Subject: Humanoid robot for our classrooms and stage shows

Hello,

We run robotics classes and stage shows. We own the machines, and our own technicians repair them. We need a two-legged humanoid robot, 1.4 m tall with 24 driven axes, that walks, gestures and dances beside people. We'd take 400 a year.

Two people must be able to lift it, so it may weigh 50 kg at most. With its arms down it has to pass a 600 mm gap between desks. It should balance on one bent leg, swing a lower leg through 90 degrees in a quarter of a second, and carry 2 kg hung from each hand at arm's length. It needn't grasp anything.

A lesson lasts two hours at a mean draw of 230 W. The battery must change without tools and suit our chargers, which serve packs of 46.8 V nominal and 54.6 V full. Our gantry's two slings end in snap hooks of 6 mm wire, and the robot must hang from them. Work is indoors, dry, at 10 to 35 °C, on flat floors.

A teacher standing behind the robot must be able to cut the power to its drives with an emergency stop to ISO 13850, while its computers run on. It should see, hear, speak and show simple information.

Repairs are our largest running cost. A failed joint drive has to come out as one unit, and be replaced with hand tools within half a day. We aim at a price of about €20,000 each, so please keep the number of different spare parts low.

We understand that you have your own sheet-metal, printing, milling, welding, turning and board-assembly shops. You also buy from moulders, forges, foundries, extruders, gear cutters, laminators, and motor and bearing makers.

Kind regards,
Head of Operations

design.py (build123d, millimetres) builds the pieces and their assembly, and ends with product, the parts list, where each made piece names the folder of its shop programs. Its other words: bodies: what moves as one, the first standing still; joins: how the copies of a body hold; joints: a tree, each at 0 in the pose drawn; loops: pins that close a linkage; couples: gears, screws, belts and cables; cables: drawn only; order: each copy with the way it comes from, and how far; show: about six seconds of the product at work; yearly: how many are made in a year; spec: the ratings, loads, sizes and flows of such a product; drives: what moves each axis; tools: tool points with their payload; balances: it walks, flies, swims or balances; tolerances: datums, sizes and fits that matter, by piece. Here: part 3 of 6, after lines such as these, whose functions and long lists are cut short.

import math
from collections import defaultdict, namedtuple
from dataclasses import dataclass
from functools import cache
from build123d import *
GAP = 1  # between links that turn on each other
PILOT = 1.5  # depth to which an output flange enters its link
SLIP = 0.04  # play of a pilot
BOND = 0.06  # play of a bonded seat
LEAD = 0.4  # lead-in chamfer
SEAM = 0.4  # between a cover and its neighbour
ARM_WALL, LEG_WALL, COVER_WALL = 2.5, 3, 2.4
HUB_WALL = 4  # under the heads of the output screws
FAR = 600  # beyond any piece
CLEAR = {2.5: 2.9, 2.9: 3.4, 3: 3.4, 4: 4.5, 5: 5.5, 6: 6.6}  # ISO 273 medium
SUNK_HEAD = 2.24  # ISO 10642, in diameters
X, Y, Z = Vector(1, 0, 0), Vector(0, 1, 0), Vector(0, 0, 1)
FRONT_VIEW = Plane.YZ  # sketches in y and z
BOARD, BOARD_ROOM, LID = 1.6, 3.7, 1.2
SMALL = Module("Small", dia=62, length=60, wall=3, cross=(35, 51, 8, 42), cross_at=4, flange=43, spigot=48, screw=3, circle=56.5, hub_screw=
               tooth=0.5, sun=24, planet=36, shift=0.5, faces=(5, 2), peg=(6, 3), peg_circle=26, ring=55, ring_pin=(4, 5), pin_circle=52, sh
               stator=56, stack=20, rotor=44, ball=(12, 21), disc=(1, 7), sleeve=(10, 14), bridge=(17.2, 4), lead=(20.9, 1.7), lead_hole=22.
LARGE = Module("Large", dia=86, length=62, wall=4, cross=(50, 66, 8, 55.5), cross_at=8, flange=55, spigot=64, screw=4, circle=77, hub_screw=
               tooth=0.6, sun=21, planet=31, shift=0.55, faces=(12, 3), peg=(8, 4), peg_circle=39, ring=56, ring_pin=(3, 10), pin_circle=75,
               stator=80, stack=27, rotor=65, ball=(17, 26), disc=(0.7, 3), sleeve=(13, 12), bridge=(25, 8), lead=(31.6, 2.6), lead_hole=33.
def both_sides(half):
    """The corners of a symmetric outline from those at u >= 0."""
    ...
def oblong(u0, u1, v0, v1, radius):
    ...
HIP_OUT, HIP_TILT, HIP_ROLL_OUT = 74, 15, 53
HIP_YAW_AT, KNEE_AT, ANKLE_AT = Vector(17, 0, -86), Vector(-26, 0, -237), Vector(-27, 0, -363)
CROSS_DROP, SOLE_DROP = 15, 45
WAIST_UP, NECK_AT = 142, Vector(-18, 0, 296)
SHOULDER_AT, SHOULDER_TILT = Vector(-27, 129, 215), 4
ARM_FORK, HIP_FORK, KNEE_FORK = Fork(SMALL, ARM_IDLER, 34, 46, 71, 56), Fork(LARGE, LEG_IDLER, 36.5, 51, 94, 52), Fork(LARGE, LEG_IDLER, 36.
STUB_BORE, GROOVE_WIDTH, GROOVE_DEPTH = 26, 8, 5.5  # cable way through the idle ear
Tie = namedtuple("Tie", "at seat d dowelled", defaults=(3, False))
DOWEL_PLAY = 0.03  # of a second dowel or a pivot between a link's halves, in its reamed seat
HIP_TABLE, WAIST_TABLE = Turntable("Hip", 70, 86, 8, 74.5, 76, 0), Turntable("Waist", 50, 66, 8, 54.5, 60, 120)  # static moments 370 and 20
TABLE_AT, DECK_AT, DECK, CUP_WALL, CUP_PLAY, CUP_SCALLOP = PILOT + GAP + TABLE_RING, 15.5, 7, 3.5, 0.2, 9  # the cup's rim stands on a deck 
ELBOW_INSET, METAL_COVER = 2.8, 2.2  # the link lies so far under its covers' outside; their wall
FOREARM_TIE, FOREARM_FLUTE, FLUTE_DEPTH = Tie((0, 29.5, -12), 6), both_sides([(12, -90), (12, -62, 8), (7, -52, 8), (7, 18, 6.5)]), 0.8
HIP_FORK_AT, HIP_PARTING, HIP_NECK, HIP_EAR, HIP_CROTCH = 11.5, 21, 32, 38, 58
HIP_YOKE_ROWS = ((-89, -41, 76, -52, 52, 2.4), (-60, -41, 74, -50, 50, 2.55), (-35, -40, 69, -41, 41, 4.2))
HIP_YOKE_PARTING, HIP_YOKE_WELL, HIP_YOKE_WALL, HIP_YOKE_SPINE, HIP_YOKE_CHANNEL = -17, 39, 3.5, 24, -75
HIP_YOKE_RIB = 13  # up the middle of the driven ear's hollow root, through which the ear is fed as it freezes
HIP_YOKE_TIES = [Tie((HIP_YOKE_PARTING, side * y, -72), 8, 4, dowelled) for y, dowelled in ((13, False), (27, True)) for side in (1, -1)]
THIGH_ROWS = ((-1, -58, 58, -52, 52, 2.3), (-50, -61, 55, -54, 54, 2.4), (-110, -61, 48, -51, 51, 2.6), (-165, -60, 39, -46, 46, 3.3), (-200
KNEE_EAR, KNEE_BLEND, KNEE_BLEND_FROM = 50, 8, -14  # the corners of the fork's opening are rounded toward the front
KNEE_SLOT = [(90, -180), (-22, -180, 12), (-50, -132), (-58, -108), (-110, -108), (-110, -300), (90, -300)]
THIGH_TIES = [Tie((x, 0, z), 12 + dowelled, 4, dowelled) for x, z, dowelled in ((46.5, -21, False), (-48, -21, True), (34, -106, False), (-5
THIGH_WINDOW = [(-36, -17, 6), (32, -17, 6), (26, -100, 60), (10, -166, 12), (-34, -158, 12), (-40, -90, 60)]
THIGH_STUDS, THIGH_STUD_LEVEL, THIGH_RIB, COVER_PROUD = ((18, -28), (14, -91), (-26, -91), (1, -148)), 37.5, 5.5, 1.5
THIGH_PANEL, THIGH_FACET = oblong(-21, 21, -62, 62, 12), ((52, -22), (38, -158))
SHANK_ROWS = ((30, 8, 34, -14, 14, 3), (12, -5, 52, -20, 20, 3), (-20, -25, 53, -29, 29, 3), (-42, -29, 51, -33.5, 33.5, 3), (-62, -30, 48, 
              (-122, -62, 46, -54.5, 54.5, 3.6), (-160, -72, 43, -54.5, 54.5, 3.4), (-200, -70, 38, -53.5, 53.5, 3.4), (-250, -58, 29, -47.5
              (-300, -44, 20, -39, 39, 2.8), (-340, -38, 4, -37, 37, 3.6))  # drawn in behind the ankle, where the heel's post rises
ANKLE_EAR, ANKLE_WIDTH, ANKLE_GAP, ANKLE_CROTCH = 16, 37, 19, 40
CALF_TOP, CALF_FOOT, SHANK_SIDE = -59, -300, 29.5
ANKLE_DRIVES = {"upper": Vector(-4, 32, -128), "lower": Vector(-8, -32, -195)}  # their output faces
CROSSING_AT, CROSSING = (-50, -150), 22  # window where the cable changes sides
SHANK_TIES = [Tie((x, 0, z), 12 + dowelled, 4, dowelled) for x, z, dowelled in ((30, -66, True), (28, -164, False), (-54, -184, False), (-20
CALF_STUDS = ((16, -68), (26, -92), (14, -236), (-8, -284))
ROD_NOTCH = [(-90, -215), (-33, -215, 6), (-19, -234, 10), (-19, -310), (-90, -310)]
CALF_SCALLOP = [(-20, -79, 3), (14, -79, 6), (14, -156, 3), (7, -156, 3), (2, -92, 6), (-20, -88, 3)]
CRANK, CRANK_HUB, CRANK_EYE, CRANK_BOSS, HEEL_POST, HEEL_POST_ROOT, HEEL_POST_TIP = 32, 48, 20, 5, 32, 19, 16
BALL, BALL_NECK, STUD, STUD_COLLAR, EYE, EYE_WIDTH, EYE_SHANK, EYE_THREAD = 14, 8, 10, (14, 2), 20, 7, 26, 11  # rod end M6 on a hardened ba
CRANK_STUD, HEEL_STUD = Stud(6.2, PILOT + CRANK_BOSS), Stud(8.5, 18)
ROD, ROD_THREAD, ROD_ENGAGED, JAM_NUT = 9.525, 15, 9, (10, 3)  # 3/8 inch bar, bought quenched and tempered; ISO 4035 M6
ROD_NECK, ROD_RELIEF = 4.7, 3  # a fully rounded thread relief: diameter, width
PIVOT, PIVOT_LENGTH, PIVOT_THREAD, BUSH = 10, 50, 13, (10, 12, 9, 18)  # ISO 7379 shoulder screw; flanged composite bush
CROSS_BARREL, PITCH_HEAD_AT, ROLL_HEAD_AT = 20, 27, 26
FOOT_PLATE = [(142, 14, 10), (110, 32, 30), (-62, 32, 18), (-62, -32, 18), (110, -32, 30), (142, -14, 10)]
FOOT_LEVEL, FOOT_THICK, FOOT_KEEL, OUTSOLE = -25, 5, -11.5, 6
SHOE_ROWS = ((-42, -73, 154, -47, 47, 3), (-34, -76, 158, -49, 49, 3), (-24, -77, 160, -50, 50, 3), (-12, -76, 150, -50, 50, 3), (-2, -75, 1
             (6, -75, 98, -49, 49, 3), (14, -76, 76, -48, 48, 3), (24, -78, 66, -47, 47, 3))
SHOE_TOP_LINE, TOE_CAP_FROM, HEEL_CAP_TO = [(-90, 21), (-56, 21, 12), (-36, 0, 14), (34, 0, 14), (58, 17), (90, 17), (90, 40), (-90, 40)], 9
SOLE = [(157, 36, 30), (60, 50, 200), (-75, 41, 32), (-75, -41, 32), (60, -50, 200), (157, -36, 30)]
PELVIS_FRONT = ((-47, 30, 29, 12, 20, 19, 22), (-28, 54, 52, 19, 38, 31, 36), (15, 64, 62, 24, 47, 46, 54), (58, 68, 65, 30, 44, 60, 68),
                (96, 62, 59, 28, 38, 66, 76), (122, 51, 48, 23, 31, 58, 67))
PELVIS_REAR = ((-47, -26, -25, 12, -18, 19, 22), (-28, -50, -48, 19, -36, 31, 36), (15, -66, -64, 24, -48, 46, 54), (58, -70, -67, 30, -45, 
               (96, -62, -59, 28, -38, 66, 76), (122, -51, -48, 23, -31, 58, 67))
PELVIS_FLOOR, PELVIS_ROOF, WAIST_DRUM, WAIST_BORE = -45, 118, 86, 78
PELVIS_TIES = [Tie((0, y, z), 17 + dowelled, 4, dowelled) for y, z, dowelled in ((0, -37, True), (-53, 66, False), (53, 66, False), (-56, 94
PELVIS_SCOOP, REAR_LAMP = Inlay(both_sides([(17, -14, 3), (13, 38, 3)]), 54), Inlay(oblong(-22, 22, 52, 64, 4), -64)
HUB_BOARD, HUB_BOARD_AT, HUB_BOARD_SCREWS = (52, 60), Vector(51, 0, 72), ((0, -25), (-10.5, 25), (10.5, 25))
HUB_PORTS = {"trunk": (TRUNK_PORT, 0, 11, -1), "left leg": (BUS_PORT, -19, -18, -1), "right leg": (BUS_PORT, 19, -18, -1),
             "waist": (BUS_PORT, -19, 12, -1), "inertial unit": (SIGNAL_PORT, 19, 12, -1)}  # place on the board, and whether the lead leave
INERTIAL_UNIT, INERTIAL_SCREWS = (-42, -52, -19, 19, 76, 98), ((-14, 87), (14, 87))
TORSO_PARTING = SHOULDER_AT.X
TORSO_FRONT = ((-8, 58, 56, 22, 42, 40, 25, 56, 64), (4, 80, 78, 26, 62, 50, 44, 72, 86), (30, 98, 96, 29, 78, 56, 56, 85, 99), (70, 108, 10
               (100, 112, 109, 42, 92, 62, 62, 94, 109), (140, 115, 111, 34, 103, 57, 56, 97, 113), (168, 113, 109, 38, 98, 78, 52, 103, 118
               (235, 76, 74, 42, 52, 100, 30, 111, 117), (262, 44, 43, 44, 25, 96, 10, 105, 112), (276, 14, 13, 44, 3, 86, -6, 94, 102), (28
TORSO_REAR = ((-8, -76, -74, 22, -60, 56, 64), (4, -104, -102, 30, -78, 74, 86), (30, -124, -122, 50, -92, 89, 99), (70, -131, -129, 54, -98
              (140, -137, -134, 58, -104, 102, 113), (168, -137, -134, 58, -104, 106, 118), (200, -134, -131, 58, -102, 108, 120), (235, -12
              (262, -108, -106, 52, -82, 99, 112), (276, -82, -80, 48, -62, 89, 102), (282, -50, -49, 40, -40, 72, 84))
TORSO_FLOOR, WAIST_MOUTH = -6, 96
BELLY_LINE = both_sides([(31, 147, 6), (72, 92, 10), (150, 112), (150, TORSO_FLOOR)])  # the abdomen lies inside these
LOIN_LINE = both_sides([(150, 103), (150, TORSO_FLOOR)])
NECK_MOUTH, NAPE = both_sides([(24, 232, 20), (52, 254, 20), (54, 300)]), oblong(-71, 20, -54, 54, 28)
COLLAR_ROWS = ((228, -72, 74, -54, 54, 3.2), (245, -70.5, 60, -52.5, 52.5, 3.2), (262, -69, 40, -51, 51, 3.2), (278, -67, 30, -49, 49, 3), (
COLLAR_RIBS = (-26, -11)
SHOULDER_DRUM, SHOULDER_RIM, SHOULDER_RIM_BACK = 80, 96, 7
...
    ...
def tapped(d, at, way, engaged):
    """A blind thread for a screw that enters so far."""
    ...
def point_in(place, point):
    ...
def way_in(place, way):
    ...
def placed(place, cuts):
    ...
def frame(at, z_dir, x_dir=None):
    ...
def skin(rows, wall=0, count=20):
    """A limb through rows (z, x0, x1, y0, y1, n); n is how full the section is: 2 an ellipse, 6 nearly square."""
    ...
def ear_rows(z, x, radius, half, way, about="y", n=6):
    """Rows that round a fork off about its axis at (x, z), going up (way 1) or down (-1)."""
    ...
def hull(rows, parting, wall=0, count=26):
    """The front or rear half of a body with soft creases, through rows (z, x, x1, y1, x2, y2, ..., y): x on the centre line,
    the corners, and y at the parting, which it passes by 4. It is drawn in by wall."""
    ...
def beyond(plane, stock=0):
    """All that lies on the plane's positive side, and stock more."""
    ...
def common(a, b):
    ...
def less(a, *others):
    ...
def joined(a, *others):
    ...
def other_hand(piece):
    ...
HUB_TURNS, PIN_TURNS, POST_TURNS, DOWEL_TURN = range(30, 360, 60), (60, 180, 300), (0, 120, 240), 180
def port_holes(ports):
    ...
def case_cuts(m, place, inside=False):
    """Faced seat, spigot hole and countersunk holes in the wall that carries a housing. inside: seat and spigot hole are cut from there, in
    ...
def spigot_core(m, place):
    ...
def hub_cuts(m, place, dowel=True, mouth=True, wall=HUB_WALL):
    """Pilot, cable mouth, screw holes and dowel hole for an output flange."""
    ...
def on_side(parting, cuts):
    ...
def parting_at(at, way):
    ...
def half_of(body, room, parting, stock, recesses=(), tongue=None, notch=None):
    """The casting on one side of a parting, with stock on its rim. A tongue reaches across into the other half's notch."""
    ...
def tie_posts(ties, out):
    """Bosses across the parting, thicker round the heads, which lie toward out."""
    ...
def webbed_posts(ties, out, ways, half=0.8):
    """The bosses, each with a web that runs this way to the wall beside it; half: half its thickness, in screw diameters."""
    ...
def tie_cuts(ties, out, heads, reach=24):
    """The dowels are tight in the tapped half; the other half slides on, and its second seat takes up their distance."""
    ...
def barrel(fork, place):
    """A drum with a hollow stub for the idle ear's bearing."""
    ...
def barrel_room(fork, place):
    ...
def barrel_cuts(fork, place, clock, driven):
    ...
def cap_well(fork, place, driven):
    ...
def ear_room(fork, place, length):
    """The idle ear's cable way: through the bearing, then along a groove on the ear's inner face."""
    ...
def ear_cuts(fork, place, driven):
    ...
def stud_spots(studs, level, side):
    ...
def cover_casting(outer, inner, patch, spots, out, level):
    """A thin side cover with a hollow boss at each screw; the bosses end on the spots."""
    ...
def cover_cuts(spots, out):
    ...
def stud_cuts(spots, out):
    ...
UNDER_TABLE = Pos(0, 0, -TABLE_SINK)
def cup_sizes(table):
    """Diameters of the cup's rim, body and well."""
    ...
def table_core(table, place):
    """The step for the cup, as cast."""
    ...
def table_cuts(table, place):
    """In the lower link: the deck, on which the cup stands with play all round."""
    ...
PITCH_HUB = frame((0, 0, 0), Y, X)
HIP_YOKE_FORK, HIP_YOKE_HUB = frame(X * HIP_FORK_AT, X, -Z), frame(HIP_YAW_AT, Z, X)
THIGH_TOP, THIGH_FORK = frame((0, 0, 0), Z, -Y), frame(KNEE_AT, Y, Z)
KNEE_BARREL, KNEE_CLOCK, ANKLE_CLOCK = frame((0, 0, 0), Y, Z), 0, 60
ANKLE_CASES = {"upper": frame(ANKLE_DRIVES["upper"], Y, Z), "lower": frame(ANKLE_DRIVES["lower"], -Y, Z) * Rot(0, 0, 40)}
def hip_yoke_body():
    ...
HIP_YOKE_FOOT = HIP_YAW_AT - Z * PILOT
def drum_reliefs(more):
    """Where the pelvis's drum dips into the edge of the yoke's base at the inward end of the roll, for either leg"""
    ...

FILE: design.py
def hip_yoke_casting(driven, stock=0):
    """The driven ear is one with the deep, ribbed base on the yaw output; the idle ear is screwed to the base's end."""
    (body, slot, channel), foot, front, deck = hip_yoke_body(), HIP_YOKE_FOOT.Z, HIP_FORK_AT + HIP_FORK.half, -HIP_CROTCH - HIP_YOKE_WALL
    inside = skin(HIP_YOKE_ROWS, HIP_YOKE_WALL, 10)
    if not driven:
        return half_of(common(body, beyond(Plane.XY.offset(foot))), [joined(slot, channel, *ear_room(HIP_FORK, HIP_YOKE_FORK, HIP_CROTCH - 2))], parting_at(X * HIP_YOKE_PARTING, -X), stock,
                       [cap_well(HIP_FORK, HIP_YOKE_FORK, driven)])
    ribs = [block(-FAR, front, -HIP_YOKE_SPINE, HIP_YOKE_SPINE, -FAR, FAR), block(front - 3, front + HIP_YOKE_WALL, -FAR, FAR, -FAR, FAR), block(-FAR, front, -FAR, FAR, deck, FAR),
            block(-FAR, HIP_YOKE_PARTING + 18, -32, 32, -FAR, FAR), block(-FAR, HIP_EAR_FLAT.floor, -HIP_YOKE_RIB / 2, HIP_YOKE_RIB / 2, -FAR, FAR), recess(HIP_EAR_FLAT, -HIP_YOKE_WALL, HIP_YOKE_WALL, 0)]
    pockets = less(common(inside, block(HIP_YOKE_PARTING + HIP_YOKE_WALL, FAR, -FAR, FAR, foot - 1, -42)), *ribs, *drum_reliefs(GAP + HIP_YOKE_WALL))
    return Casting(common(less(body, slot, *drum_reliefs(GAP)), block(HIP_YOKE_PARTING - stock, FAR, -FAR, FAR, foot - stock, FAR)), [pockets],
                   [joined(channel, post(HIP_YOKE_WELL, HIP_YAW_AT + Z * HUB_WALL, Z, 30)), recess(HIP_EAR_FLAT, draft=0)], parting_at(HIP_YOKE_FOOT, Z))


def hip_yoke_cuts(driven):
    return ear_cuts(HIP_FORK, HIP_YOKE_FORK, driven) + tie_cuts(HIP_YOKE_TIES, -X, not driven, 18) + hub_cuts(SMALL, HIP_YOKE_HUB) * driven


def thigh_skin(wall=0):
    return skin(THIGH_ROWS + ear_rows(KNEE_AT.Z, KNEE_AT.X, KNEE_EAR, KNEE_FORK.ear, -1)[:0 if wall else None], wall, 12 if wall else 28)


def thigh_facet(behind=0):
    """The flat on the thigh's front that carries its panel."""
    (x0, z0), (x1, z1) = THIGH_FACET
    return along_y([(x0 + 20, z0 + 10 + behind), (x0 - behind, z0 + behind), (x1 - behind, z1 - behind), (x1 + 20, z1 - 10 - behind)], -60, 60)

@cache
def thigh_body():
    ribs = [block(-FAR, FAR, side * (THIGH_STUD_LEVEL - 6), side * FAR, z - THIGH_RIB, z + THIGH_RIB) for side in (1, -1) for z in {z for x, z in THIGH_STUDS}]
    hollow = less(thigh_skin(LEG_WALL), beyond(Plane.XY.offset(-DECK_AT - DECK)), along_y(inset(KNEE_SLOT, -LEG_WALL), -70, 70), thigh_facet(LEG_WALL), *ribs, *webbed_posts(THIGH_TIES, -Y, (X, -X, X, -X, X)))
    half, crotch = KNEE_FORK.half, KNEE_SLOT[0][1]
    mouth = along_x(both_sides([(half, KNEE_SLOT[-1][1]), (half, crotch, KNEE_BLEND)]), KNEE_BLEND_FROM, KNEE_SLOT[0][0])
    slot = joined(less(along_y(KNEE_SLOT, -half, half), beyond(FRONT_VIEW.offset(KNEE_BLEND_FROM))), mouth, *ear_room(KNEE_FORK, THIGH_FORK, 78),
                  THIGH_FORK * block(55, 73.5, -9, 0, -KNEE_FORK.half, 8))
    return less(thigh_skin(), beyond(Plane.XY.offset(-PILOT - GAP)), thigh_facet()), [hollow, slot, table_core(HIP_TABLE, THIGH_TOP)]


def thigh_casting(driven, stock=0):
    """Begins with a deep ring for the turntable's cup, houses the yaw module under it, and ends in the knee's fork; ribs cross the window in each side."""
    side = 1 if driven else -1
    window = less(along_y(THIGH_WINDOW, side * THIGH_STUD_LEVEL, side * 70), post(cup_sizes(HIP_TABLE)[0], (0, 0, 0), -Z, DECK_AT + DECK))
    return half_of(*thigh_body(), parting_at((0, 0, 0), Y * side), stock, [cap_well(KNEE_FORK, THIGH_FORK, driven), window])


def thigh_cuts(driven):
    side = 1 if driven else -1
    return (ear_cuts(KNEE_FORK, THIGH_FORK, driven) + tie_cuts(THIGH_TIES, -Y, not driven, 32) + on_side(parting_at((0, 0, 0), Y * side), table_cuts(HIP_TABLE, THIGH_TOP))
            + [Cut("thread", spot, Y * -side, 3, 6) for spot in stud_spots(THIGH_STUDS, THIGH_STUD_LEVEL, side)])


def thigh_cover_casting():
    return cover_casting(thigh_skin(-COVER_PROUD), thigh_skin(METAL_COVER - COVER_PROUD), along_y(inset(THIGH_WINDOW, SEAM), THIGH_STUD_LEVEL, 70),
                         stud_spots(THIGH_STUDS, THIGH_STUD_LEVEL, 1), Y, THIGH_STUD_LEVEL)


def thigh_cover_cuts():
    return cover_cuts(stud_spots(THIGH_STUDS, THIGH_STUD_LEVEL, 1), Y)


PANEL_TOP, PANEL_FOOT = (Vector(x, 0, z) for x, z in THIGH_FACET)
PANEL_SEAT = frame((PANEL_TOP + PANEL_FOOT) / 2, Y.cross(PANEL_TOP - PANEL_FOOT), Y)


def thigh_panel_casting():
    """A shallow tray whose rim lies on the thigh's flat, which is its z = 0; it is bonded to the outer half only, so that the thigh still opens."""
    outer, inner = (PANEL_SEAT.inverse() * thigh_skin(wall - COVER_PROUD) for wall in (0, COVER_WALL))
    return Casting(common(outer, along_z(THIGH_PANEL, 0, 20, -DRAFT)), [common(inner, along_z(inset(THIGH_PANEL, COVER_WALL), -1, 20, -DRAFT))], [], Plane.XY)


def shank_skin(wall=0):
    return skin(SHANK_ROWS + ear_rows(ANKLE_AT.Z, ANKLE_AT.X, ANKLE_EAR, ANKLE_WIDTH, -1)[:1 if wall else None], wall, 48)


@cache
def shank_body():
    flanks = [block(-FAR, FAR, side * SHANK_SIDE, side * FAR, CALF_FOOT - SEAM, CALF_TOP + SEAM) for side in (1, -1)]
    inside = SHANK_SIDE - SMALL.wall
    studs = [post(8, spot, Y * -side, 10) for side in (1, -1) for spot in stud_spots(CALF_STUDS, SHANK_SIDE, side)]
    seats = [case * post(SMALL.dia + 3, -Z * SMALL.cast_nose, Z, SMALL.wall) for case in ANKLE_CASES.values()]
    hollow = less(common(shank_skin(LEG_WALL), block(-FAR, FAR, -inside, inside, ANKLE_AT.Z + ANKLE_CROTCH + 4, -28)), *studs, *seats, *tie_posts(SHANK_TIES, -Y))
    windows = [post(CROSSING, (CROSSING_AT[0], -40, CROSSING_AT[1]), Y, 80), block(-GROOVE_WIDTH / 2, GROOVE_WIDTH / 2, -SHANK_SIDE - 1, -20, CALF_TOP + LEG_WALL, -36)]
    for case in ANKLE_CASES.values():
        windows += [spigot_core(SMALL, case), case * post(SMALL.dia + 2, -Z * (SMALL.length + 5), Z, 17)]
    windows.append(ANKLE_CASES["upper"] * block(0, SMALL.dia / 2 + 26, -GROOVE_WIDTH, GROOVE_WIDTH / 2, -SMALL.length - 3, 12 - SMALL.length))
    top = ANKLE_AT.Z + ANKLE_CROTCH
    pads = [post(CROSS_BARREL, ANKLE_AT + way * (ANKLE_GAP - 0.5), way, 2) for way in (Y, -Y)]
    slot = less(along_x(both_sides([(ANKLE_GAP + 0.5, top - 80), (ANKLE_GAP + 0.5, top, 4)]), -80, 50), *pads)
    return joined(less(shank_skin(), *flanks), barrel(KNEE_FORK, KNEE_BARREL)), [hollow, barrel_room(KNEE_FORK, KNEE_BARREL), slot, *windows]


def shank_casting(driven, stock=0):
    """Holds the knee module and the two ankle modules, whose cranks lie outside its flat flanks."""
    return half_of(*shank_body(), parting_at((0, 0, 0), Y if driven else -Y), stock)


def shank_cuts(driven):
    side = 1 if driven else -1
    end = PITCH_HEAD_AT - PIVOT_LENGTH
    pivot = ([Cut("flat", ANKLE_AT + Y * (ANKLE_WIDTH + 1), -Y, 17, ANKLE_WIDTH + 1 - PITCH_HEAD_AT), Cut("ream", ANKLE_AT + Y * ANKLE_GAP, Y, PIVOT + DOWEL_PLAY, PITCH_HEAD_AT - ANKLE_GAP + 1)] if driven else
             [Cut("pocket", ANKLE_AT - Y * ANKLE_GAP, -Y, PIVOT, -end - ANKLE_GAP), Cut("thread", ANKLE_AT + Y * end, -Y, 8, ANKLE_WIDTH + end + 0.5)])
    return (barrel_cuts(KNEE_FORK, KNEE_BARREL, KNEE_CLOCK, driven) + case_cuts(SMALL, ANKLE_CASES["upper" if driven else "lower"], inside=True) + tie_cuts(SHANK_TIES, -Y, not driven, 28)
            + stud_cuts(stud_spots(CALF_STUDS, SHANK_SIDE, side), Y * side) + [Cut("pocket", ANKLE_AT + Y * side * (ANKLE_GAP - 1), Y * side, CROSS_BARREL + 4, 1), *pivot])


def calf_cover_casting():
    patch = less(block(-FAR, FAR, SHANK_SIDE, FAR, CALF_FOOT, CALF_TOP), along_y(ROD_NOTCH, 0, 70))
    cover = cover_casting(shank_skin(-COVER_PROUD), shank_skin(ARM_WALL - COVER_PROUD), patch, stud_spots(CALF_STUDS, SHANK_SIDE, 1), Y, SHANK_SIDE)
    return cover._replace(recesses=[less(along_y(CALF_SCALLOP, SHANK_SIDE, 70), shank_skin(FLUTE_DEPTH - COVER_PROUD))])


def calf_cover_cuts():
    return cover_cuts(stud_spots(CALF_STUDS, SHANK_SIDE, 1), Y)


CRANK_CLOCK, CRANK_SLOT = Rot(0, 0, 90), 1.2  # the dowel stands in a radial slot along the rod, so that crank and rod go on together


def crank_cuts():
    """The hub's screws are sunk and the stud stands on a boss, so that the leaning rod passes over the hub."""
    slot = [Cut("slot", p, Z, SMALL.dowel, HUB_WALL + 0.3, p.normalized() * CRANK_SLOT) for p in ring_of(SMALL.hub_circle, [DOWEL_TURN])]
    sinks = [Cut("sink", p + Z * HUB_WALL, -Z, SUNK_HEAD * SMALL.hub_screw, 0.2) for p in ring_of(SMALL.hub_circle, HUB_TURNS)]
    return [*hub_cuts(SMALL, CRANK_CLOCK, dowel=False, mouth=False), Cut("thread", Vector(CRANK, 0, -PILOT), Z, STUD, CRANK_STUD.thread), *placed(CRANK_CLOCK, slot + sinks)]


def crank_flank(off=0):
    """The straight flank's two ends, on hub and eye, or so far off them."""
    lean = math.acos((CRANK_HUB - CRANK_EYE) / 2 / CRANK)
    return [(x + (d / 2 + off) * math.cos(lean), (d / 2 + off) * math.sin(lean)) for x, d in ((0, CRANK_HUB), (CRANK, CRANK_EYE))]


def make_ankle_crank():
    flank = crank_flank()
    with BuildPart() as crank:
        with BuildSketch(Plane.XY.offset(-PILOT)):
            Circle(CRANK_HUB / 2)
            with Locations((CRANK, 0)):
                Circle(CRANK_EYE / 2)
            Polygon(*((x, -y) for x, y in flank), *flank[::-1], align=None)
        extrude(amount=PILOT + HUB_WALL)
        with BuildSketch(), Locations((CRANK, 0)):
            Circle(CRANK_EYE / 2)
        extrude(amount=CRANK_BOSS)
        add(cutters(crank_cuts()), mode=Mode.SUBTRACT)
    return crank.part


def ball_centres(drive):
    """A rod's upper and lower ball with the foot square, in the shank's coordinates."""
    side = math.copysign(1, ANKLE_DRIVES[drive].Y)
    return ANKLE_DRIVES[drive] + Vector(-CRANK, side * (CRANK_BOSS + CRANK_STUD.out)), ANKLE_AT + Vector(-CRANK, side * (HEEL_POST + HEEL_STUD.out))


def rod_length(drive):
    top, foot = ball_centres(drive)
    return round((top - foot).length, 1)


ROD_SHOULDER = EYE_SHANK + ROD_THREAD - ROD_ENGAGED  # from the ball


def rod_profile(drive):
    """M6 at both ends."""
    end = rod_length(drive) - 2 * ROD_SHOULDER
    half = [(0, -ROD_THREAD), (6, -ROD_THREAD, 0.7), (6, 0), (ROD, 0, LEAD)]
    return [*half, *((p[0], end - p[1], *p[2:]) for p in half[::-1])]


def make_ankle_rod(drive):
    r = ROD_RELIEF / 2
    with BuildPart() as rod:
        revolve(half_section(rod_profile(drive)), Axis.Z)
        for shoulder, out in ((0, -1), (rod_length(drive) - 2 * ROD_SHOULDER, 1)):
            add(post(ROD_NECK + ROD_RELIEF, Z * shoulder, Z * out, r))
            with Locations(Z * (shoulder + out * r)):
                Torus(ROD_NECK / 2 + r, r, mode=Mode.SUBTRACT)
    return rod.part


def make_rod_end_eye():
    """Its ball lies at the origin, the stud along y, the shank along -z."""
    with BuildPart() as eye:
        add(post(EYE, Y * -EYE_WIDTH / 2, Y, EYE_WIDTH))
        revolve(half_section([(0, 2 - EYE / 2), (EYE_WIDTH - 0.4, 2 - EYE / 2), (ROD, -4 - EYE / 2), (ROD, -EYE_SHANK), (6, -EYE_SHANK), (6, EYE_THREAD - EYE_SHANK), (0, EYE_THREAD - EYE_SHANK)]), Axis.Z)
        Sphere(BALL / 2 + 0.03, mode=Mode.SUBTRACT)
    return eye.part


def make_rod_end_stud(size):
    """The ball with its neck, hexagon collar and stud along -z."""
    across, high = STUD_COLLAR
    with BuildPart() as stud:
        Sphere(BALL / 2)
        split(bisect_by=Plane.XY.offset(EYE_WIDTH / 2 + 0.5), keep=Keep.BOTTOM)
        revolve(half_section([(0, 0), (BALL_NECK, 0), (BALL_NECK, -size.out), (STUD, -size.out), (STUD, -size.out - size.thread, 0.5), (0, -size.out - size.thread)]), Axis.Z)
        with BuildSketch(Plane.XY.offset(-size.out)):
            RegularPolygon(across / 2, 6, major_radius=False)
        extrude(amount=high)
    return stud.part


def make_nut(d, across, high):
    with BuildPart() as nut:
        with BuildSketch():
            RegularPolygon(across / 2, 6, major_radius=False)
            Circle(d / 2, mode=Mode.SUBTRACT)
        extrude(amount=high)
    return nut.part


CROSS_HALF = ANKLE_GAP - 1.05  # a bush's flange and its end play lie beside it


def cross_casting(stock=0):
    half = CROSS_HALF + stock
    body = joined(post(CROSS_BARREL, Y * -half, Y, 2 * half), post(CROSS_BARREL, (-half, 0, -CROSS_DROP), X, 2 * half), block(-8, 8, -8, 8, -CROSS_DROP, 0))
    return Casting(body, [], [], parting_at((0, 0, 0), Y))


def cross_cuts():
    return [Cut("ream", Y * CROSS_HALF, -Y, BUSH[1], 2 * CROSS_HALF + 1), Cut("ream", Vector(CROSS_HALF, 0, -CROSS_DROP), -X, BUSH[1], 2 * CROSS_HALF + 1)]


def make_ankle_bush():
    bore, outside, length, flange = BUSH
    return turned([(bore, 1), (flange, 1), (flange, 0), (outside, 0), (outside, 1 - length, 0.3), (bore, 1 - length)])


def make_ankle_pivot():
    end = -PIVOT_LENGTH - PIVOT_THREAD
    with BuildPart() as screw:
        revolve(half_section([(0, 7), (16, 7, 0.6), (16, 0), (PIVOT - SLIP, 0), (PIVOT - SLIP, -PIVOT_LENGTH, 0.3), (8, -PIVOT_LENGTH), (8, end, 0.8), (0, end)]), Axis.Z)
        with BuildSketch(Plane.XY.offset(7)):
            RegularPolygon(2.5, 6, major_radius=False)
        extrude(amount=-4, mode=Mode.SUBTRACT)
    return screw.part


def foot_casting(stock=0):
    """A plate with a deep keel and two lugs for the roll pivot."""
    top, ball, gap, r = FOOT_LEVEL + FOOT_THICK, CROSS_DROP, ANKLE_GAP - stock, HEEL_POST_ROOT / 2 + 0.5
    lug = both_sides([(16, FOOT_KEEL), (10, 10, 8)])
    arms = frame((-CRANK, 0, ball), Y) * revolved([(0, -HEEL_POST), (HEEL_POST_TIP, -HEEL_POST), (HEEL_POST_TIP, 1 - ANKLE_GAP), (HEEL_POST_ROOT, -9), (HEEL_POST_ROOT, 9),
                                                  (HEEL_POST_TIP, ANKLE_GAP - 1), (HEEL_POST_TIP, HEEL_POST), (0, HEEL_POST)])
    body = joined(along_z(FOOT_PLATE, FOOT_LEVEL, top), along_x(lug, gap, ROLL_HEAD_AT + stock), along_x(lug, -gap, -CRANK), block(-CRANK, ROLL_HEAD_AT, -16, 16, top, FOOT_KEEL), arms,
                  along_y([(-CRANK - r, top), (-CRANK - r, ball + r, r - 1), (-CRANK + r, ball + r, r - 1), (-CRANK + r, top)], -10, 10),
                  along_y([(ROLL_HEAD_AT, top), (ROLL_HEAD_AT, FOOT_KEEL), (60, FOOT_KEEL), (126, top)], -10, 10))
    return Casting(body, [], [], parting_at((0, 0, 0), Y))


def foot_cuts():
    end, heel = ROLL_HEAD_AT - PIVOT_LENGTH, CRANK + HEEL_POST_ROOT / 2 + 0.5
    return [Cut("ream", X * ROLL_HEAD_AT, -X, PIVOT, ROLL_HEAD_AT - ANKLE_GAP + 1), Cut("flat", X * -ANKLE_GAP, -X, PIVOT, -end - ANKLE_GAP), Cut("thread", X * -heel, X, 8, heel + end),
            *(tapped(STUD, Vector(-CRANK, side * HEEL_POST, CROSS_DROP), Y * -side, HEEL_STUD.thread) for side in (1, -1))]


def shoe_skin(wall=0):
    return skin(SHOE_ROWS, wall, 14)


TOE_SEAM, HEEL_SEAM = (parting_at(X * x, way_in(Rot(0, -way * SHUT_OFF, 0), X * way)) for x, way in ((TOE_CAP_FROM, 1), (HEEL_CAP_TO, -1)))  # they lean for the upper's mould


def shoe_casting(parting, *ends):
    """A length of the shoe's upper, which stands on the midsole."""
    body = less(common(shoe_skin(), block(-FAR, FAR, -FAR, FAR, FOOT_LEVEL, FAR)), along_y(SHOE_TOP_LINE, -60, 60), *ends)
    return Casting(body, [shoe_skin(COVER_WALL)], [], parting)


def shoe_upper_casting():
    return shoe_casting(Plane.XY.offset(FOOT_LEVEL), beyond(TOE_SEAM, SEAM), beyond(HEEL_SEAM, SEAM))


def toe_cap_casting():
    return shoe_casting(TOE_SEAM, beyond(-TOE_SEAM))


def heel_cap_casting():
    return shoe_casting(HEEL_SEAM, beyond(-HEEL_SEAM))


def midsole_casting():
    return Casting(common(shoe_skin(), block(-FAR, FAR, -FAR, FAR, OUTSOLE - SOLE_DROP, FOOT_LEVEL)), [], [], parting_at(Z * FOOT_LEVEL, -Z))


def make_outsole():
    with BuildPart() as sole:
        extrude(Plane.XY.offset(-SOLE_DROP) * outline(SOLE), OUTSOLE, dir=Z)
    return sole.part


# ================================================================ inlays and moulded bosses
def recess(inlay, by=0, behind=0, draft=DRAFT):
    way = math.copysign(1, inlay.floor)
    return along_x(inset(inlay.corners, by), inlay.floor - way * behind, inlay.floor + way * 50, draft)


def backing(inlay, draft=DRAFT):
    """The wall round a recess."""
    return recess(inlay, -COVER_WALL, COVER_WALL, draft)


def opening(inlay):
    """A recess whose floor is only a ledge."""
    return joined(recess(inlay), recess(inlay._replace(corners=[(u, v, 1) for u, v, radius in inlay.corners]), 2.5, COVER_WALL + 1))


def camera_opening(inlay):
    """A flared recess with a ledge for the pane; the camera's lens bar stands in the hole."""
    return joined(recess(inlay, draft=VIEW_FLARE), recess(inlay._replace(corners=[(u, v, radius - PANE_LEDGE) for u, v, radius in inlay.corners]), PANE_LEDGE, COVER_WALL + 1))


def pane_outline(inlay):
    return inset(inlay.corners, 0.2)


def pane(inlay):
    with BuildPart() as window:
        extrude(FRONT_VIEW.offset(inlay.floor) * outline(pane_outline(inlay)), PANE, dir=X)
    return window.part


def mirrored_inlay(inlay):
    return inlay._replace(corners=[(-u, v, radius) for u, v, radius in inlay.corners])


def inlaid(outside, inlay, slots=()):
    """The piece that fills a recess flush."""
    with BuildPart() as piece:
        add(recess(inlay, 0.3))
        add(outside, mode=Mode.INTERSECT)
        if slots:
            add(slots, mode=Mode.SUBTRACT)
    return piece.part


def screw_boss(at, way):
    return post(6, at, way, 90, 0.7)


def pilot_pin(at, way, depth=9):
    return post(2.35, Vector(at) - way, way, depth + 1, -0.7)


def screw_well(at, way):
    """The outside of a moulded well for a screw's head."""
    return post(10.5, at, way, 90, 1)


def screw_well_core(at, way):
    return frame(at, way) * revolved([(0, -0.5), (CLEAR[3], -0.5), (CLEAR[3], COVER_WALL), (6.6, COVER_WALL), (9.6, 90), (0, 90)])


def mirrored_frame(place):
    at, z_dir, x_dir = (Vector(v.X, -v.Y, v.Z) for v in (place.position, way_in(place, Z), way_in(place, X)))
    return frame(at, z_dir, x_dir)


# ================================================================ pelvis
WAIST_TOP, HIP_CASE = frame(Z * WAIST_UP, Z, X), Pos(0, HIP_OUT, 0) * Rot(-HIP_TILT, 0, 0) * PITCH_HUB * Rot(0, 0, 60)
WAIST_CASE, HIP_CASES = WAIST_TOP * UNDER_TABLE * Rot(0, 0, WAIST_TABLE.clock), (HIP_CASE, mirrored_frame(HIP_CASE))
HUB_SEAT = frame(HUB_BOARD_AT, -X, -Y)


def pelvis_posts(front):
    """The ends of the posts for the hub board in front, and for the inertial unit behind."""
    return [point_in(HUB_SEAT, spot) for spot in HUB_BOARD_SCREWS] if front else [Vector(INERTIAL_UNIT[1], *spot) for spot in INERTIAL_SCREWS]


def pelvis_casting(front, stock=0):
    """Its halves close round the waist module and both hip pitch modules."""
    rows, way, inlay = (PELVIS_FRONT, X, PELVIS_SCOOP) if front else (PELVIS_REAR, -X, REAR_LAMP)
    drums = [case * revolved([(0, -PILOT - GAP), (HIP_FORK.barrel, -PILOT - GAP, 2), (HIP_FORK.barrel, -50), (0, -50)]) for case in HIP_CASES]
    waist_foot = PELVIS_ROOF - WAIST_UP - 2 * LEG_WALL
    drums.append(WAIST_TOP * revolved([(0, -PILOT - GAP), (WAIST_DRUM, -PILOT - GAP, 1), (WAIST_DRUM, waist_foot), (0, waist_foot)]))
    body = joined(common(hull(rows, 0), block(-FAR, FAR, -FAR, FAR, PELVIS_FLOOR, PELVIS_ROOF)), *drums)
    posts = [post(7, at, way, 30) for at in pelvis_posts(front)]
    hollow = less(common(hull(rows, 0, LEG_WALL), block(-FAR, FAR, -FAR, FAR, PELVIS_FLOOR + LEG_WALL, PELVIS_ROOF - LEG_WALL)), backing(inlay), *posts, *webbed_posts(PELVIS_TIES, -X, (-Z, -Y, Y, -Y, Y)))
    bores = [case * revolved([(0, 0), (LARGE.spigot - 2, 0), (LARGE.spigot - 2, -LARGE.cast_nose), (LARGE.dia + 1.6, -LARGE.cast_nose), (LARGE.dia + 1.6, -LARGE.length - 1), (0, -LARGE.length - 1)]) for case in HIP_CASES]
    bores.append(WAIST_TOP * post(WAIST_BORE, -Z * (DECK_AT + DECK), -Z, -waist_foot - DECK_AT))
    return half_of(body, [hollow, *bores, table_core(WAIST_TABLE, WAIST_TOP)], parting_at((0, 0, 0), way), stock, [recess(inlay) if front else opening(inlay)])


def pelvis_cuts(front):
    cases = table_cuts(WAIST_TABLE, WAIST_TOP) + [cut for case in HIP_CASES for cut in case_cuts(LARGE, case)]
    return (on_side(parting_at((0, 0, 0), X if front else -X), cases) + tie_cuts(PELVIS_TIES, -X, not front, 36)
            + [tapped(3, at, X if front else -X, 4.4 if front else 6) for at in pelvis_posts(front)])


def make_rear_lens():
    return inlaid(hull(PELVIS_REAR, 0), REAR_LAMP)


def make_lamp_strip():
    with BuildPart() as strip:
        Box(46, 14, 1.6, align=(Align.CENTER, Align.CENTER, Align.MAX))
        with GridLocations(7, 0, 5, 1):
            Box(3.5, 3.5, 1, align=(Align.CENTER, Align.CENTER, Align.MIN))
    return strip.part


def make_inertial_unit():
    with BuildPart() as unit:
        add(block(*INERTIAL_UNIT))
        fillet(unit.edges().filter_by(Axis.X), 3)
        add([post(CLEAR[3], at, X, 20) for at in pelvis_posts(front=False)], mode=Mode.SUBTRACT)
    return unit.part


def make_hub_board():
    with BuildPart() as board:
        with BuildSketch():
            Rectangle(*HUB_BOARD)
            with Locations(*HUB_BOARD_SCREWS):
                Circle(1.6, mode=Mode.SUBTRACT)
            add(port_holes(HUB_PORTS), mode=Mode.SUBTRACT)
        extrude(amount=BOARD)
    return board.part


# ================================================================ torso
WAIST_HUB, NECK_CASE = frame((0, 0, 0), Z, X), frame(NECK_AT, Z, X) * Rot(0, 0, 120)
SHOULDER_CASE = Pos(SHOULDER_AT) * Rot(SHOULDER_TILT, 0, 0) * PITCH_HUB
SHOULDER_CASES, SHOULDER_MODULE = (SHOULDER_CASE, mirrored_frame(SHOULDER_CASE)), SHOULDER_CASE * Rot(0, 0, 120)
TRAY_FRONT, ARM_LEAD_UP = FRAME_FRONT + SHEET, 196
POWER_SEAT = frame((FRAME_FRONT - STANDOFF, 0, POWER_BOARD_UP), -X, -Y)

def frame_casting():
    """The battery's ribbed sleeve, with a foot for the waist, a drum for each shoulder module and a tower for the neck's."""
    side, roof, short = SLEEVE_HALF + SLEEVE_WALL, SLEEVE_ROOF + SLEEVE_WALL, TOWER[0][0] - 2
    ribs = [block(FRAME_BACK, FRAME_FRONT, -side - 5, side + 5, z, z + 3) for z in (SLEEVE_FLOOR - 4, 96)] + [block(TORSO_PARTING - 1.5, TORSO_PARTING + 1.5, -side - 5, side + 5, SLEEVE_FLOOR - 4, 174)]
    posts = [along_x(oblong(-FRAME_POST - 4.5, FRAME_POST + 4.5, z - 4.6, z + 4.6, 4), FRAME_BACK, FRAME_FRONT) for z in TRAY_SCREWS]
    drums = [less(case * post(SHOULDER_DRUM, -Z * (PILOT + GAP), -Z, 80), block(-FAR, FAR, 1 - side, side - 1, 0, FAR)) for case in SHOULDER_CASES]
    body = joined(block(FRAME_BACK, FRAME_FRONT, -side, side, SLEEVE_FLOOR - 4, roof), along_x(both_sides([(32, -PILOT, 6), (side, 20), (side, FRAME_TOP, 4)]), short, FRAME_FRONT),
                  along_z(TOWER, FRAME_TOP - 2, NECK_AT.Z - PILOT - GAP), *ribs, *posts, *drums)
    clear = SMALL.dia / 2 + 1
    bay = both_sides([(30, FRAME_FOOT, 3), (SLEEVE_HALF - 2, SLEEVE_FLOOR - 5), (SLEEVE_HALF - 8, SLEEVE_FLOOR - 4), (SLEEVE_HALF - 8, SLEEVE_FLOOR), (SLEEVE_HALF, SLEEVE_FLOOR), (SLEEVE_HALF, SLEEVE_ROOF, 3)])
    attic = both_sides([(SLEEVE_HALF, roof, 3), (SLEEVE_HALF, FRAME_TOP - 4, 3), (clear, FRAME_TOP - 4, 3), (clear, NECK_AT.Z - SMALL.cast_nose)])
    windows = [less(case * block(-60, 60, -clear, clear, -90, -SMALL.cast_nose), block(-FAR, FAR, -side, side, 0, FAR)) for case in SHOULDER_CASES]
    notches = [block(FRAME_FRONT - 20, FRAME_FRONT + 30, -side - 1, side + 1, ARM_LEAD_UP - 6, ARM_LEAD_UP + 6), block(FRAME_FRONT - 18, FRAME_FRONT + 30, -6, 6, SLEEVE_ROOF - 1, roof + 1)]
    stops = [block(BATTERY_FRONT, FAR, hand * (SLEEVE_HALF - BATTERY_STOP), hand * FAR, SLEEVE_FLOOR - 1, FAR) for hand in (1, -1)]
    (thick, high), (x, _, z), (wide, tall) = CROSSBAR, CROSSBAR_AT, BATTERY_SOCKET
    bar = block(x, FAR, -FAR, FAR, z - high / 2, z + high / 2)
    room = [less(along_x(bay, FRAME_BACK - 1, FRAME_FRONT + 1), *stops, bar), along_x(attic, short - 1, FRAME_FRONT + 1), *windows]
    holes = [along_x(inset(oblong(-wide / 2, wide / 2, z - tall / 2, z + tall / 2, 1), -SOCKET_FLOAT), x, x + thick),
             *(post(SHOULDER_SCREW[0] + 2 * SOCKET_FLOAT, (x, hand * SOCKET_SCREWS / 2, z), X, thick) for hand in (1, -1))]
    notches.append(joined(common(along_x(bay, x + thick, FRAME_FRONT + 30), bar), *holes,
                          *(less(common(along_x(bay, BATTERY_FRONT + BATTERY_STOP_THICK, FRAME_FRONT + 30), stop), bar) for stop in stops)))
    return Casting(body, room, notches, parting_at(X * (TORSO_PARTING + 0.2), X))


def frame_cuts():
    cuts = hub_cuts(SMALL, WAIST_HUB, wall=FRAME_FOOT) + [cut for case in (NECK_CASE, *SHOULDER_CASES) for cut in case_cuts(SMALL, case)]
    for hand in (1, -1):
        cuts += [tapped(4, Vector(FRAME_FRONT, hand * FRAME_POST, z), -X, 8) for z in TRAY_SCREWS]
        cuts += [tapped(3, Vector(FRAME_BACK, hand * FRAME_POST, LOIN_SCREW), X, 8), tapped(4, Vector(FRAME_BACK, hand * FRAME_POST, BACK_SCREW), X, 8)]
        cuts.append(Cut("drill", Vector(LATCH_AT[0], hand * (SLEEVE_HALF + SLEEVE_WALL), LATCH_AT[1]), Y * -hand, LATCH, SLEEVE_WALL + 0.3))
    return cuts


def torso_shell(rows, line, posts, rooms):
    """The outer body and the room of the chest or the back: a rim round each shoulder."""
    way = math.copysign(1, rows[0][1] - TORSO_PARTING)
    rims = [case * revolved([(0, -SHOULDER_RIM_BACK), (SHOULDER_RIM, -SHOULDER_RIM_BACK, 3), (SHOULDER_RIM + 4, -32), (0, -32)]) for case in SHOULDER_CASES]
    holes = [case * post(SHOULDER_DRUM + 2, (0, 0, 0), -Z, 40) for case in SHOULDER_CASES]
    abdomen = along_x(inset([(u, v - 20 * (v == TORSO_FLOOR), *r) for u, v, *r in line], -SEAM), TORSO_PARTING - way * 5, TORSO_PARTING + way * 160, -DRAFT)
    bosses = [post(10.6, Vector(tie.at) - X * 150, X, 300) for tie in BACK_TIES]
    return joined(hull(rows, TORSO_PARTING), *rims), [less(hull(rows, TORSO_PARTING, ARM_WALL), *posts, *bosses), abdomen, *holes, *rooms]


DISPLAY_SEAT = Pos(DISPLAY_AT) * Rot(0, 90 - DISPLAY_TILT, 0)
SPEAKER_SLOTS = (SPEAKER_SLOT, mirrored_inlay(SPEAKER_SLOT))


def chest_casting(stock=0):
    pad = common(post(BEZEL + 8, DISPLAY_AT - X * 30 - Z * 2, X, 60), beyond(Plane(DISPLAY_SEAT), DISPLAY_DEPTH + 2.5))
    posts = [pad, *(post(9, (TRAY_FRONT, y, z), X, 100) for y, z in WING_SCREWS), *map(backing, SPEAKER_SLOTS)]
    body, room = torso_shell(TORSO_FRONT, BELLY_LINE, posts, [along_x(NECK_MOUTH, TORSO_PARTING - 5, 120), post(BEZEL - 20, DISPLAY_AT - X * 30 - Z * 2, X, 60)])
    well = common(post(BEZEL - 7, DISPLAY_AT - X * 30 - Z, X, 60), beyond(Plane(DISPLAY_SEAT), DISPLAY_DEPTH - 0.5))
    hem = less(along_x(inset(BELLY_LINE, -HEM), TORSO_PARTING + 2, 130, -DRAFT), hull(TORSO_FRONT, TORSO_PARTING, STEP))
    return half_of(body, room, parting_at(X * TORSO_PARTING, X), stock, [well, hem, *map(opening, SPEAKER_SLOTS)])


def chest_cuts():
    return (tie_cuts(BACK_TIES, -X, False) + [tapped(4, Vector(TRAY_FRONT, y, z), X, 8) for y, z in WING_SCREWS]
            + placed(DISPLAY_SEAT, [Cut("pocket", Z * 4, -Z, BEZEL + BOND, DISPLAY_DEPTH + 4)]))


BATTERY_DOOR = oblong(-SLEEVE_HALF - 1, SLEEVE_HALF + 1, SLEEVE_FLOOR - 0.5, SLEEVE_ROOF, 4)
LATCH_WAY = inset(oblong(-SLEEVE_HALF - LATCH_BITE, SLEEVE_HALF + LATCH_BITE, LATCH_AT[1] - LATCH / 2, LATCH_AT[1] + LATCH / 2, 1), -1)
BACK_POSTS = [Tie((FRAME_BACK - SHIM, hand * FRAME_POST, BACK_SCREW), 12, 4) for hand in (1, -1)]
HANDLE_FEET, HANDLE_PAD, HANDLE_SEAT = [HANDLE_AT + Y * hand * HANDLE_HALF for hand in (1, -1)], 15, Pos(HANDLE_AT) * Rot(0, -HANDLE_RAKE, 0)
HANDLE_WAY = way_in(HANDLE_SEAT, Z)


def back_casting(stock=0):
    posts = [*(post(11, at, -X, 60) for at, *rest in BACK_POSTS), post(STOP_PAD - 1, STOP_AT, X, STOP_WALL),
             *(common(block(0, -200, foot.Y - 8, foot.Y + 8, foot.Z - HANDLE_PAD, 300), beyond(parting_at(foot, HANDLE_WAY), HANDLE_PAD)) for foot in HANDLE_FEET)]
    body, room = torso_shell(TORSO_REAR, LOIN_LINE, posts, [along_z(NAPE, 268, 300), joined(along_x(BATTERY_DOOR, -100, -150), along_x(LATCH_WAY, -101, -149))])
    pads = [less(along_x(oblong(foot.Y - 8.5, foot.Y + 8.5, foot.Z - 18, foot.Z + 7.5, 8), foot.X - 20, foot.X + 34), beyond(parting_at(foot, HANDLE_WAY))) for foot in HANDLE_FEET]
    eyes = [Vector(TORSO_PARTING + 2, hand * LUG_AT[0], LUG_AT[1]) for hand in (1, -1)]
    lugs = [along_x(oblong(y - LUG / 2, y + LUG / 2, z - LUG, z + LUG / 2, LUG / 2 - 0.5), x, TORSO_PARTING - LUG_THICK) for x, y, z in eyes]
    body = joined(body, *pads, *lugs, post(STOP_PAD, STOP_AT, X, STOP_BODY))
    return half_of(body, [*room, post(STOP_PAD - 2 * LEG_WALL, STOP_AT + X * STOP_WALL, X, STOP_BODY)], parting_at(X * TORSO_PARTING, -X), stock,
                   [post(LUG_EYE, at, -X, LUG_THICK + 3) for at in eyes])


def back_cuts():
    return (tie_cuts(BACK_TIES, -X, True, 56) + tie_cuts(BACK_POSTS, -X, True, 30) + [Cut("thread", STOP_AT, X, 16, STOP_WALL)]
            + [cut for foot in HANDLE_FEET for cut in (Cut("flat", foot + HANDLE_WAY * 5, -HANDLE_WAY, 14, 5), Cut("drill", foot, -HANDLE_WAY, CLEAR[6], HANDLE_PAD + 0.3))])


def abdomen_shell(rows, line, bosses):
    way = math.copysign(1, rows[0][1] - TORSO_PARTING)
    end, r = TORSO_PARTING + way * 160, WAIST_MOUTH / 2
    flare = (r - TORSO_PARTING + 2) * math.tan(math.radians(SHUT_OFF))
    inside = along_x(both_sides([(160, 160), (160, TORSO_FLOOR + COVER_WALL)]), TORSO_PARTING - way * 2, end, -DRAFT)
    front_mouth = less(along_z([(TORSO_PARTING - 2, 1 - r - flare), (r, 1 - r, 44), (r, r - 1, 44), (TORSO_PARTING - 2, r - 1 + flare)], TORSO_FLOOR - 10, 2),
                       beyond(parting_at((r, 0, TORSO_FLOOR), way_in(Rot(0, -SHUT_OFF, 0), -Z))))
    return (common(hull(rows, TORSO_PARTING), along_x(line, TORSO_PARTING, end, -DRAFT)),
            [less(common(hull(rows, TORSO_PARTING, ARM_WALL), inside), *bosses), post(WAIST_MOUTH, Z * (TORSO_FLOOR - 2), Z, 10) if way < 0 else front_mouth])


def abdomen_vents():
    """Upright slots under the orange panel, and slanting ones on each flank."""
    slots = []
    for k in range(BELLY_SLOTS):
        y = (k - BELLY_SLOTS // 2) * BELLY_SLOT_PITCH
        low, high = 46 + 0.4 * abs(y), 83 + max(0, abs(y) - 17) * 1.6
        slots.append(along_x([(y - VENT / 2, low), (y + VENT / 2, low), (y + VENT / 2, high), (y - VENT / 2, high)], 92, 118, 0.7))
    for hand in (1, -1):
        for k in range(FLANK_SLOTS):
            z = FLANK_SLOT_FROM + k * FLANK_SLOT_PITCH
            slots.append(along_x([(hand * 64, z), (hand * 80, z + 10), (hand * 80, z + 10 + VENT), (hand * 64, z + VENT)], 52, 92, 0.7))
    return slots


BELLY_CAMERA = frame(BELLY_CAMERA_AT, X, -Y)


def abdomen_front_casting():
    spots = [*(tie.at for tie in LOIN_TIES), *(point_in(BELLY_CAMERA, (*spot, CAMERA_TAB - CAMERA[0])) for spot in CAMERA_SCREWS)]
    body, room = abdomen_shell(TORSO_FRONT, BELLY_LINE, [backing(ORANGE_PANEL), backing(BELLY_WINDOW, VIEW_FLARE), *(screw_boss(at, X) for at in spots)])
    band = less(along_x(inset(VENT_FRAME, -VENT_FRAME_WIDTH), 70, 125, -0.7), along_x(VENT_FRAME, 69, 126, 0.7), beyond(Plane.XY.offset(ORANGE_PANEL.corners[1][1])))
    band = joined(band, less(along_x(inset(CAMERA_FRAME, 1 - VENT_FRAME_WIDTH), 60, 125, -0.7), along_x(CAMERA_FRAME, 59, 126, 0.7), along_x(inset(VENT_FRAME, -2), 59, 126), beyond(Plane.XY.offset(VENT_FRAME[1][1]))))
    body = joined(body, common(band, hull(TORSO_FRONT, TORSO_PARTING, -VENT_FRAME_PROUD)))
    seams = [less(along_x([(hand * y, z) for y, z in BELT_SEAM], TORSO_PARTING - 1, 110), hull(TORSO_FRONT, TORSO_PARTING, STEP)) for hand in (1, -1)]
    return Casting(body, room + [pilot_pin(at, X) for at in spots], [recess(ORANGE_PANEL), camera_opening(BELLY_WINDOW), *abdomen_vents(), *seams], parting_at(X * TORSO_PARTING, X))


LOIN_POSTS = [Vector(FRAME_BACK, hand * FRAME_POST, LOIN_SCREW) for hand in (1, -1)]


def abdomen_rear_casting():
    spots = [*(tie.at for tie in LOIN_TIES), *LOIN_POSTS]
    body, room = abdomen_shell(TORSO_REAR, LOIN_LINE, [screw_well(at, -X) for at in spots])
    return Casting(body, room, [along_x(BATTERY_DOOR, -112, -150, 1), *(screw_well_core(at, -X) for at in spots)], parting_at(X * TORSO_PARTING, -X))


def make_orange_panel():
    return inlaid(hull(TORSO_FRONT, TORSO_PARTING, -COVER_PROUD), ORANGE_PANEL, [recess(PANEL_SCOOP, draft=VIEW_FLARE)])


def make_belly_window():
    return pane(BELLY_WINDOW)


@cache
def make_left_speaker_grille():
    y, z = SPEAKER_AT
    return inlaid(hull(TORSO_FRONT, TORSO_PARTING), SPEAKER_SLOT, [block(0, 100, y + k - 1, y + k + 1, z - 4, z + 4) for k in range(-10, 11, 4)])


def make_right_speaker_grille():
    return other_hand(make_left_speaker_grille())


def collar_casting():
    """Closes the chest round the neck's tower; its ribs stand on the frame."""
    outside, top, foot = skin(COLLAR_ROWS, 0, 10), NECK_AT.Z - PILOT - GAP, NECK_MOUTH[0][1] - 2
    ribs = [along_z(oblong(x - 0.6, x + 0.6, -60, 60, 0.2), FRAME_TOP - 1, top, 0.6) for x in COLLAR_RIBS]
    hollow = less(skin(COLLAR_ROWS, COVER_WALL, 10), beyond(Plane.XY.offset(top - COVER_WALL)), *ribs)
    over_frame = less(block(-FAR, FAR, -70, 70, 0, FRAME_TOP), beyond(parting_at((FRAME_FRONT + 1, 0, FRAME_TOP), way_in(Rot(0, -SHUT_OFF, 0), X))))
    below = less(block(-80, 80, -60, 60, foot - 1, FRAME_TOP + 10), less(along_x(inset(NECK_MOUTH, SEAM), -90, 90), over_frame))
    return Casting(common(outside, block(-FAR, FAR, -FAR, FAR, foot, top)), [hollow, below, along_z(inset(TOWER, -0.3), top + 1, FRAME_TOP - 2, 1)], [], Plane.XY.offset(foot))


BEZEL_PROFILE = [(DISPLAY + 0.2, -DISPLAY_DEPTH, LEAD), (BEZEL, -DISPLAY_DEPTH, LEAD), (BEZEL, 1, 1), (DISPLAY - 3, 1, 0.6), (DISPLAY - 3, -1), (DISPLAY + 0.2, -1)]


def make_display_bezel():
    return turned(BEZEL_PROFILE)


def make_display():
    return turned([(0, -1), (DISPLAY, -1), (DISPLAY, -DISPLAY_DEPTH), (30, -DISPLAY_DEPTH), (30, -DISPLAY_DEPTH - 4), (0, -DISPLAY_DEPTH - 4)])


def make_speaker():
    return turned([(0, -1), (SPEAKER - 3.2, -0.5), (SPEAKER - 3.2, 0), (SPEAKER, 0), (SPEAKER, -0.8), (14.6, -2.5), (10, -2.5), (10, -4), (0, -4)])


def handle_cuts():
    return [tapped(6, Y * hand * HANDLE_HALF, Z, 10) for hand in (1, -1)]


def make_handle():
    with BuildPart() as handle:
        with BuildLine():
            FilletPolyline((0, -HANDLE_HALF, 0), (0, -HANDLE_HALF, HANDLE_RISE), (0, HANDLE_HALF, HANDLE_RISE), (0, HANDLE_HALF, 0), radius=HANDLE_BEND)
        with BuildSketch(Plane((0, -HANDLE_HALF, 0))):
            Circle(HANDLE / 2)
        sweep()
        add(cutters(handle_cuts()), mode=Mode.SUBTRACT)
    return handle.part


def corner_holes(width, height, level=0, edge=5):
    return [(a * (width / 2 - edge), level + b * (height / 2 - edge)) for a in (1, -1) for b in (1, -1)]


RESISTOR_HOLES = [(RESISTOR_AT[0] + y, RESISTOR_AT[1] + z) for y, z in RESISTOR_SCREWS]


def tray_holes():
    """(y, z, diameter)"""
    small = corner_holes(*POWER_BOARD, POWER_BOARD_UP) + [hole for size, level in COMPUTERS.values() for hole in corner_holes(*size[1:], level)]
    small += RESISTOR_HOLES
    large = WING_SCREWS + [(hand * FRAME_POST, z) for z in TRAY_SCREWS for hand in (1, -1)]
    return [(*hole, CLEAR[3]) for hole in small] + [(*hole, CLEAR[4]) for hole in large]


def make_electronics_tray():
    with BuildPart() as tray:
        with BuildSketch(FRONT_VIEW.offset(FRAME_FRONT)):
            add(outline(TRAY))
            for y, z, d in tray_holes():
                with Locations((y, z)):
                    Circle(d / 2, mode=Mode.SUBTRACT)
        extrude(amount=SHEET)
    return tray.part


def make_power_board():
    with BuildPart() as board:
        with BuildSketch():
            Rectangle(*POWER_BOARD)
            with Locations(*corner_holes(*POWER_BOARD)):
                Circle(1.6, mode=Mode.SUBTRACT)
            with Locations(BATTERY_SOCKET_AT):
                with GridLocations(2 * BATTERY_PIN_AT, 0, 2, 1):
                    Circle(BATTERY_PIN / 2, mode=Mode.SUBTRACT)
            add(port_holes(POWER_PORTS), mode=Mode.SUBTRACT)
        extrude(amount=BOARD)
    return board.part


def make_standoff():
    with BuildPart() as standoff:
        with BuildSketch():
            RegularPolygon(2.75, 6, major_radius=False)
            Circle(1.5, mode=Mode.SUBTRACT)
        extrude(amount=STANDOFF)
    return standoff.part


def make_computer(name):
    """A carrier board in its tray, under a finned heat sink with a fan in its well."""
    (depth, width, height), low = COMPUTERS[name][0], (Align.CENTER, Align.CENTER, Align.MIN)
    with BuildPart() as computer:
        Box(width, height, depth, align=low)
        with Locations((0, 0, 14)):
            with GridLocations(5, 0, int(width / 5) - 1, 1):
                Box(3, height, depth, align=low, mode=Mode.SUBTRACT)
            Cylinder(21, depth - 14, align=low)
        with Locations((0, 0, depth - 7)):
            Cylinder(19.5, 7, align=low, mode=Mode.SUBTRACT)
            Cylinder(8, 6.5, align=low)
            with PolarLocations(12.5, 9):
                Box(12, 1, 6, align=low, rotation=(0, 0, 25))
        with Locations(*corner_holes(width, height)):
            Cylinder(1.5, 8, align=low, mode=Mode.SUBTRACT)
    return computer.part


SOCKET_SEAT = frame(CROSSBAR_AT + X * CROSSBAR[0], -X, Y)
SOCKET_GAP = SOCKET_SEAT.position.X - BATTERY_FRONT  # from the socket's flange to the battery
PAD_FITTED = BATTERY_PAD[2] - PAD_SQUEEZE
PAD_SEATS = [*(frame((PAD_AT, hand * (SLEEVE_HALF - PAD_FITTED), z), Y * hand, X) for hand in (1, -1) for z in PAD_LEVELS),
             *(frame((PAD_AT, hand * PAD_SPREAD, SLEEVE_ROOF - PAD_FITTED), Z, X) for hand in (1, -1))]


def make_battery():
    """Slides in from the back; a sprung latch on each side enters a hole in the sleeve, and its tail is pinched to let go."""
    half, tip, (x, z) = SLEEVE_HALF - BATTERY_PLAY, SLEEVE_HALF + LATCH_BITE, LATCH_AT
    with BuildPart() as battery:
        add(along_x(oblong(-half, half, SLEEVE_FLOOR, SLEEVE_ROOF - 2 * BATTERY_PLAY, 5), BATTERY_BACK, BATTERY_FRONT))
        add(along_x(oblong(-34, 34, 160, 186, 8), BATTERY_BACK, BATTERY_BACK + 18), mode=Mode.SUBTRACT)
        (wide, high), level = BATTERY_SOCKET, CROSSBAR_AT.Z
        shroud = both_sides([(wide / 2, level - high / 2), (wide / 2, level + high / 2)])
        guide = joined(along_x(inset(shroud, -0.1), BATTERY_FRONT - SHROUD_IN - 1, BATTERY_FRONT), along_x(inset(shroud, -0.1), BATTERY_FRONT - 2, BATTERY_FRONT, 30))
        add(less(guide, along_x(inset(shroud, SHROUD_WALL + 0.2), BATTERY_BACK, BATTERY_FRONT)), mode=Mode.SUBTRACT)
        with Locations(*PAD_SEATS):
            Box(*BATTERY_PAD, align=(Align.CENTER, Align.CENTER, Align.MIN), mode=Mode.SUBTRACT)
        for hand in (1, -1):
            add(post(BATTERY_PIN, (BATTERY_FRONT, hand * BATTERY_PIN_AT, level), -X, CONTACT_IN + 1), mode=Mode.SUBTRACT)
            add(block(BATTERY_BACK, x + 44, hand * (half - 12), hand * half, z - 11, z + 11), mode=Mode.SUBTRACT)  # cells 70 long lie between the two pockets
            add(block(BATTERY_BACK - 4, x + 44, hand * (half - 3.5), hand * half, z - 9, z + 9))
            add(common(post(LATCH - 0.4, (x, hand * half, z), Y * hand, 4), along_z([(x - 6, hand * half), (x - 6, hand * tip), (x, hand * tip), (x + 5, hand * half)], z - 8, z + 8)))
    return battery.part
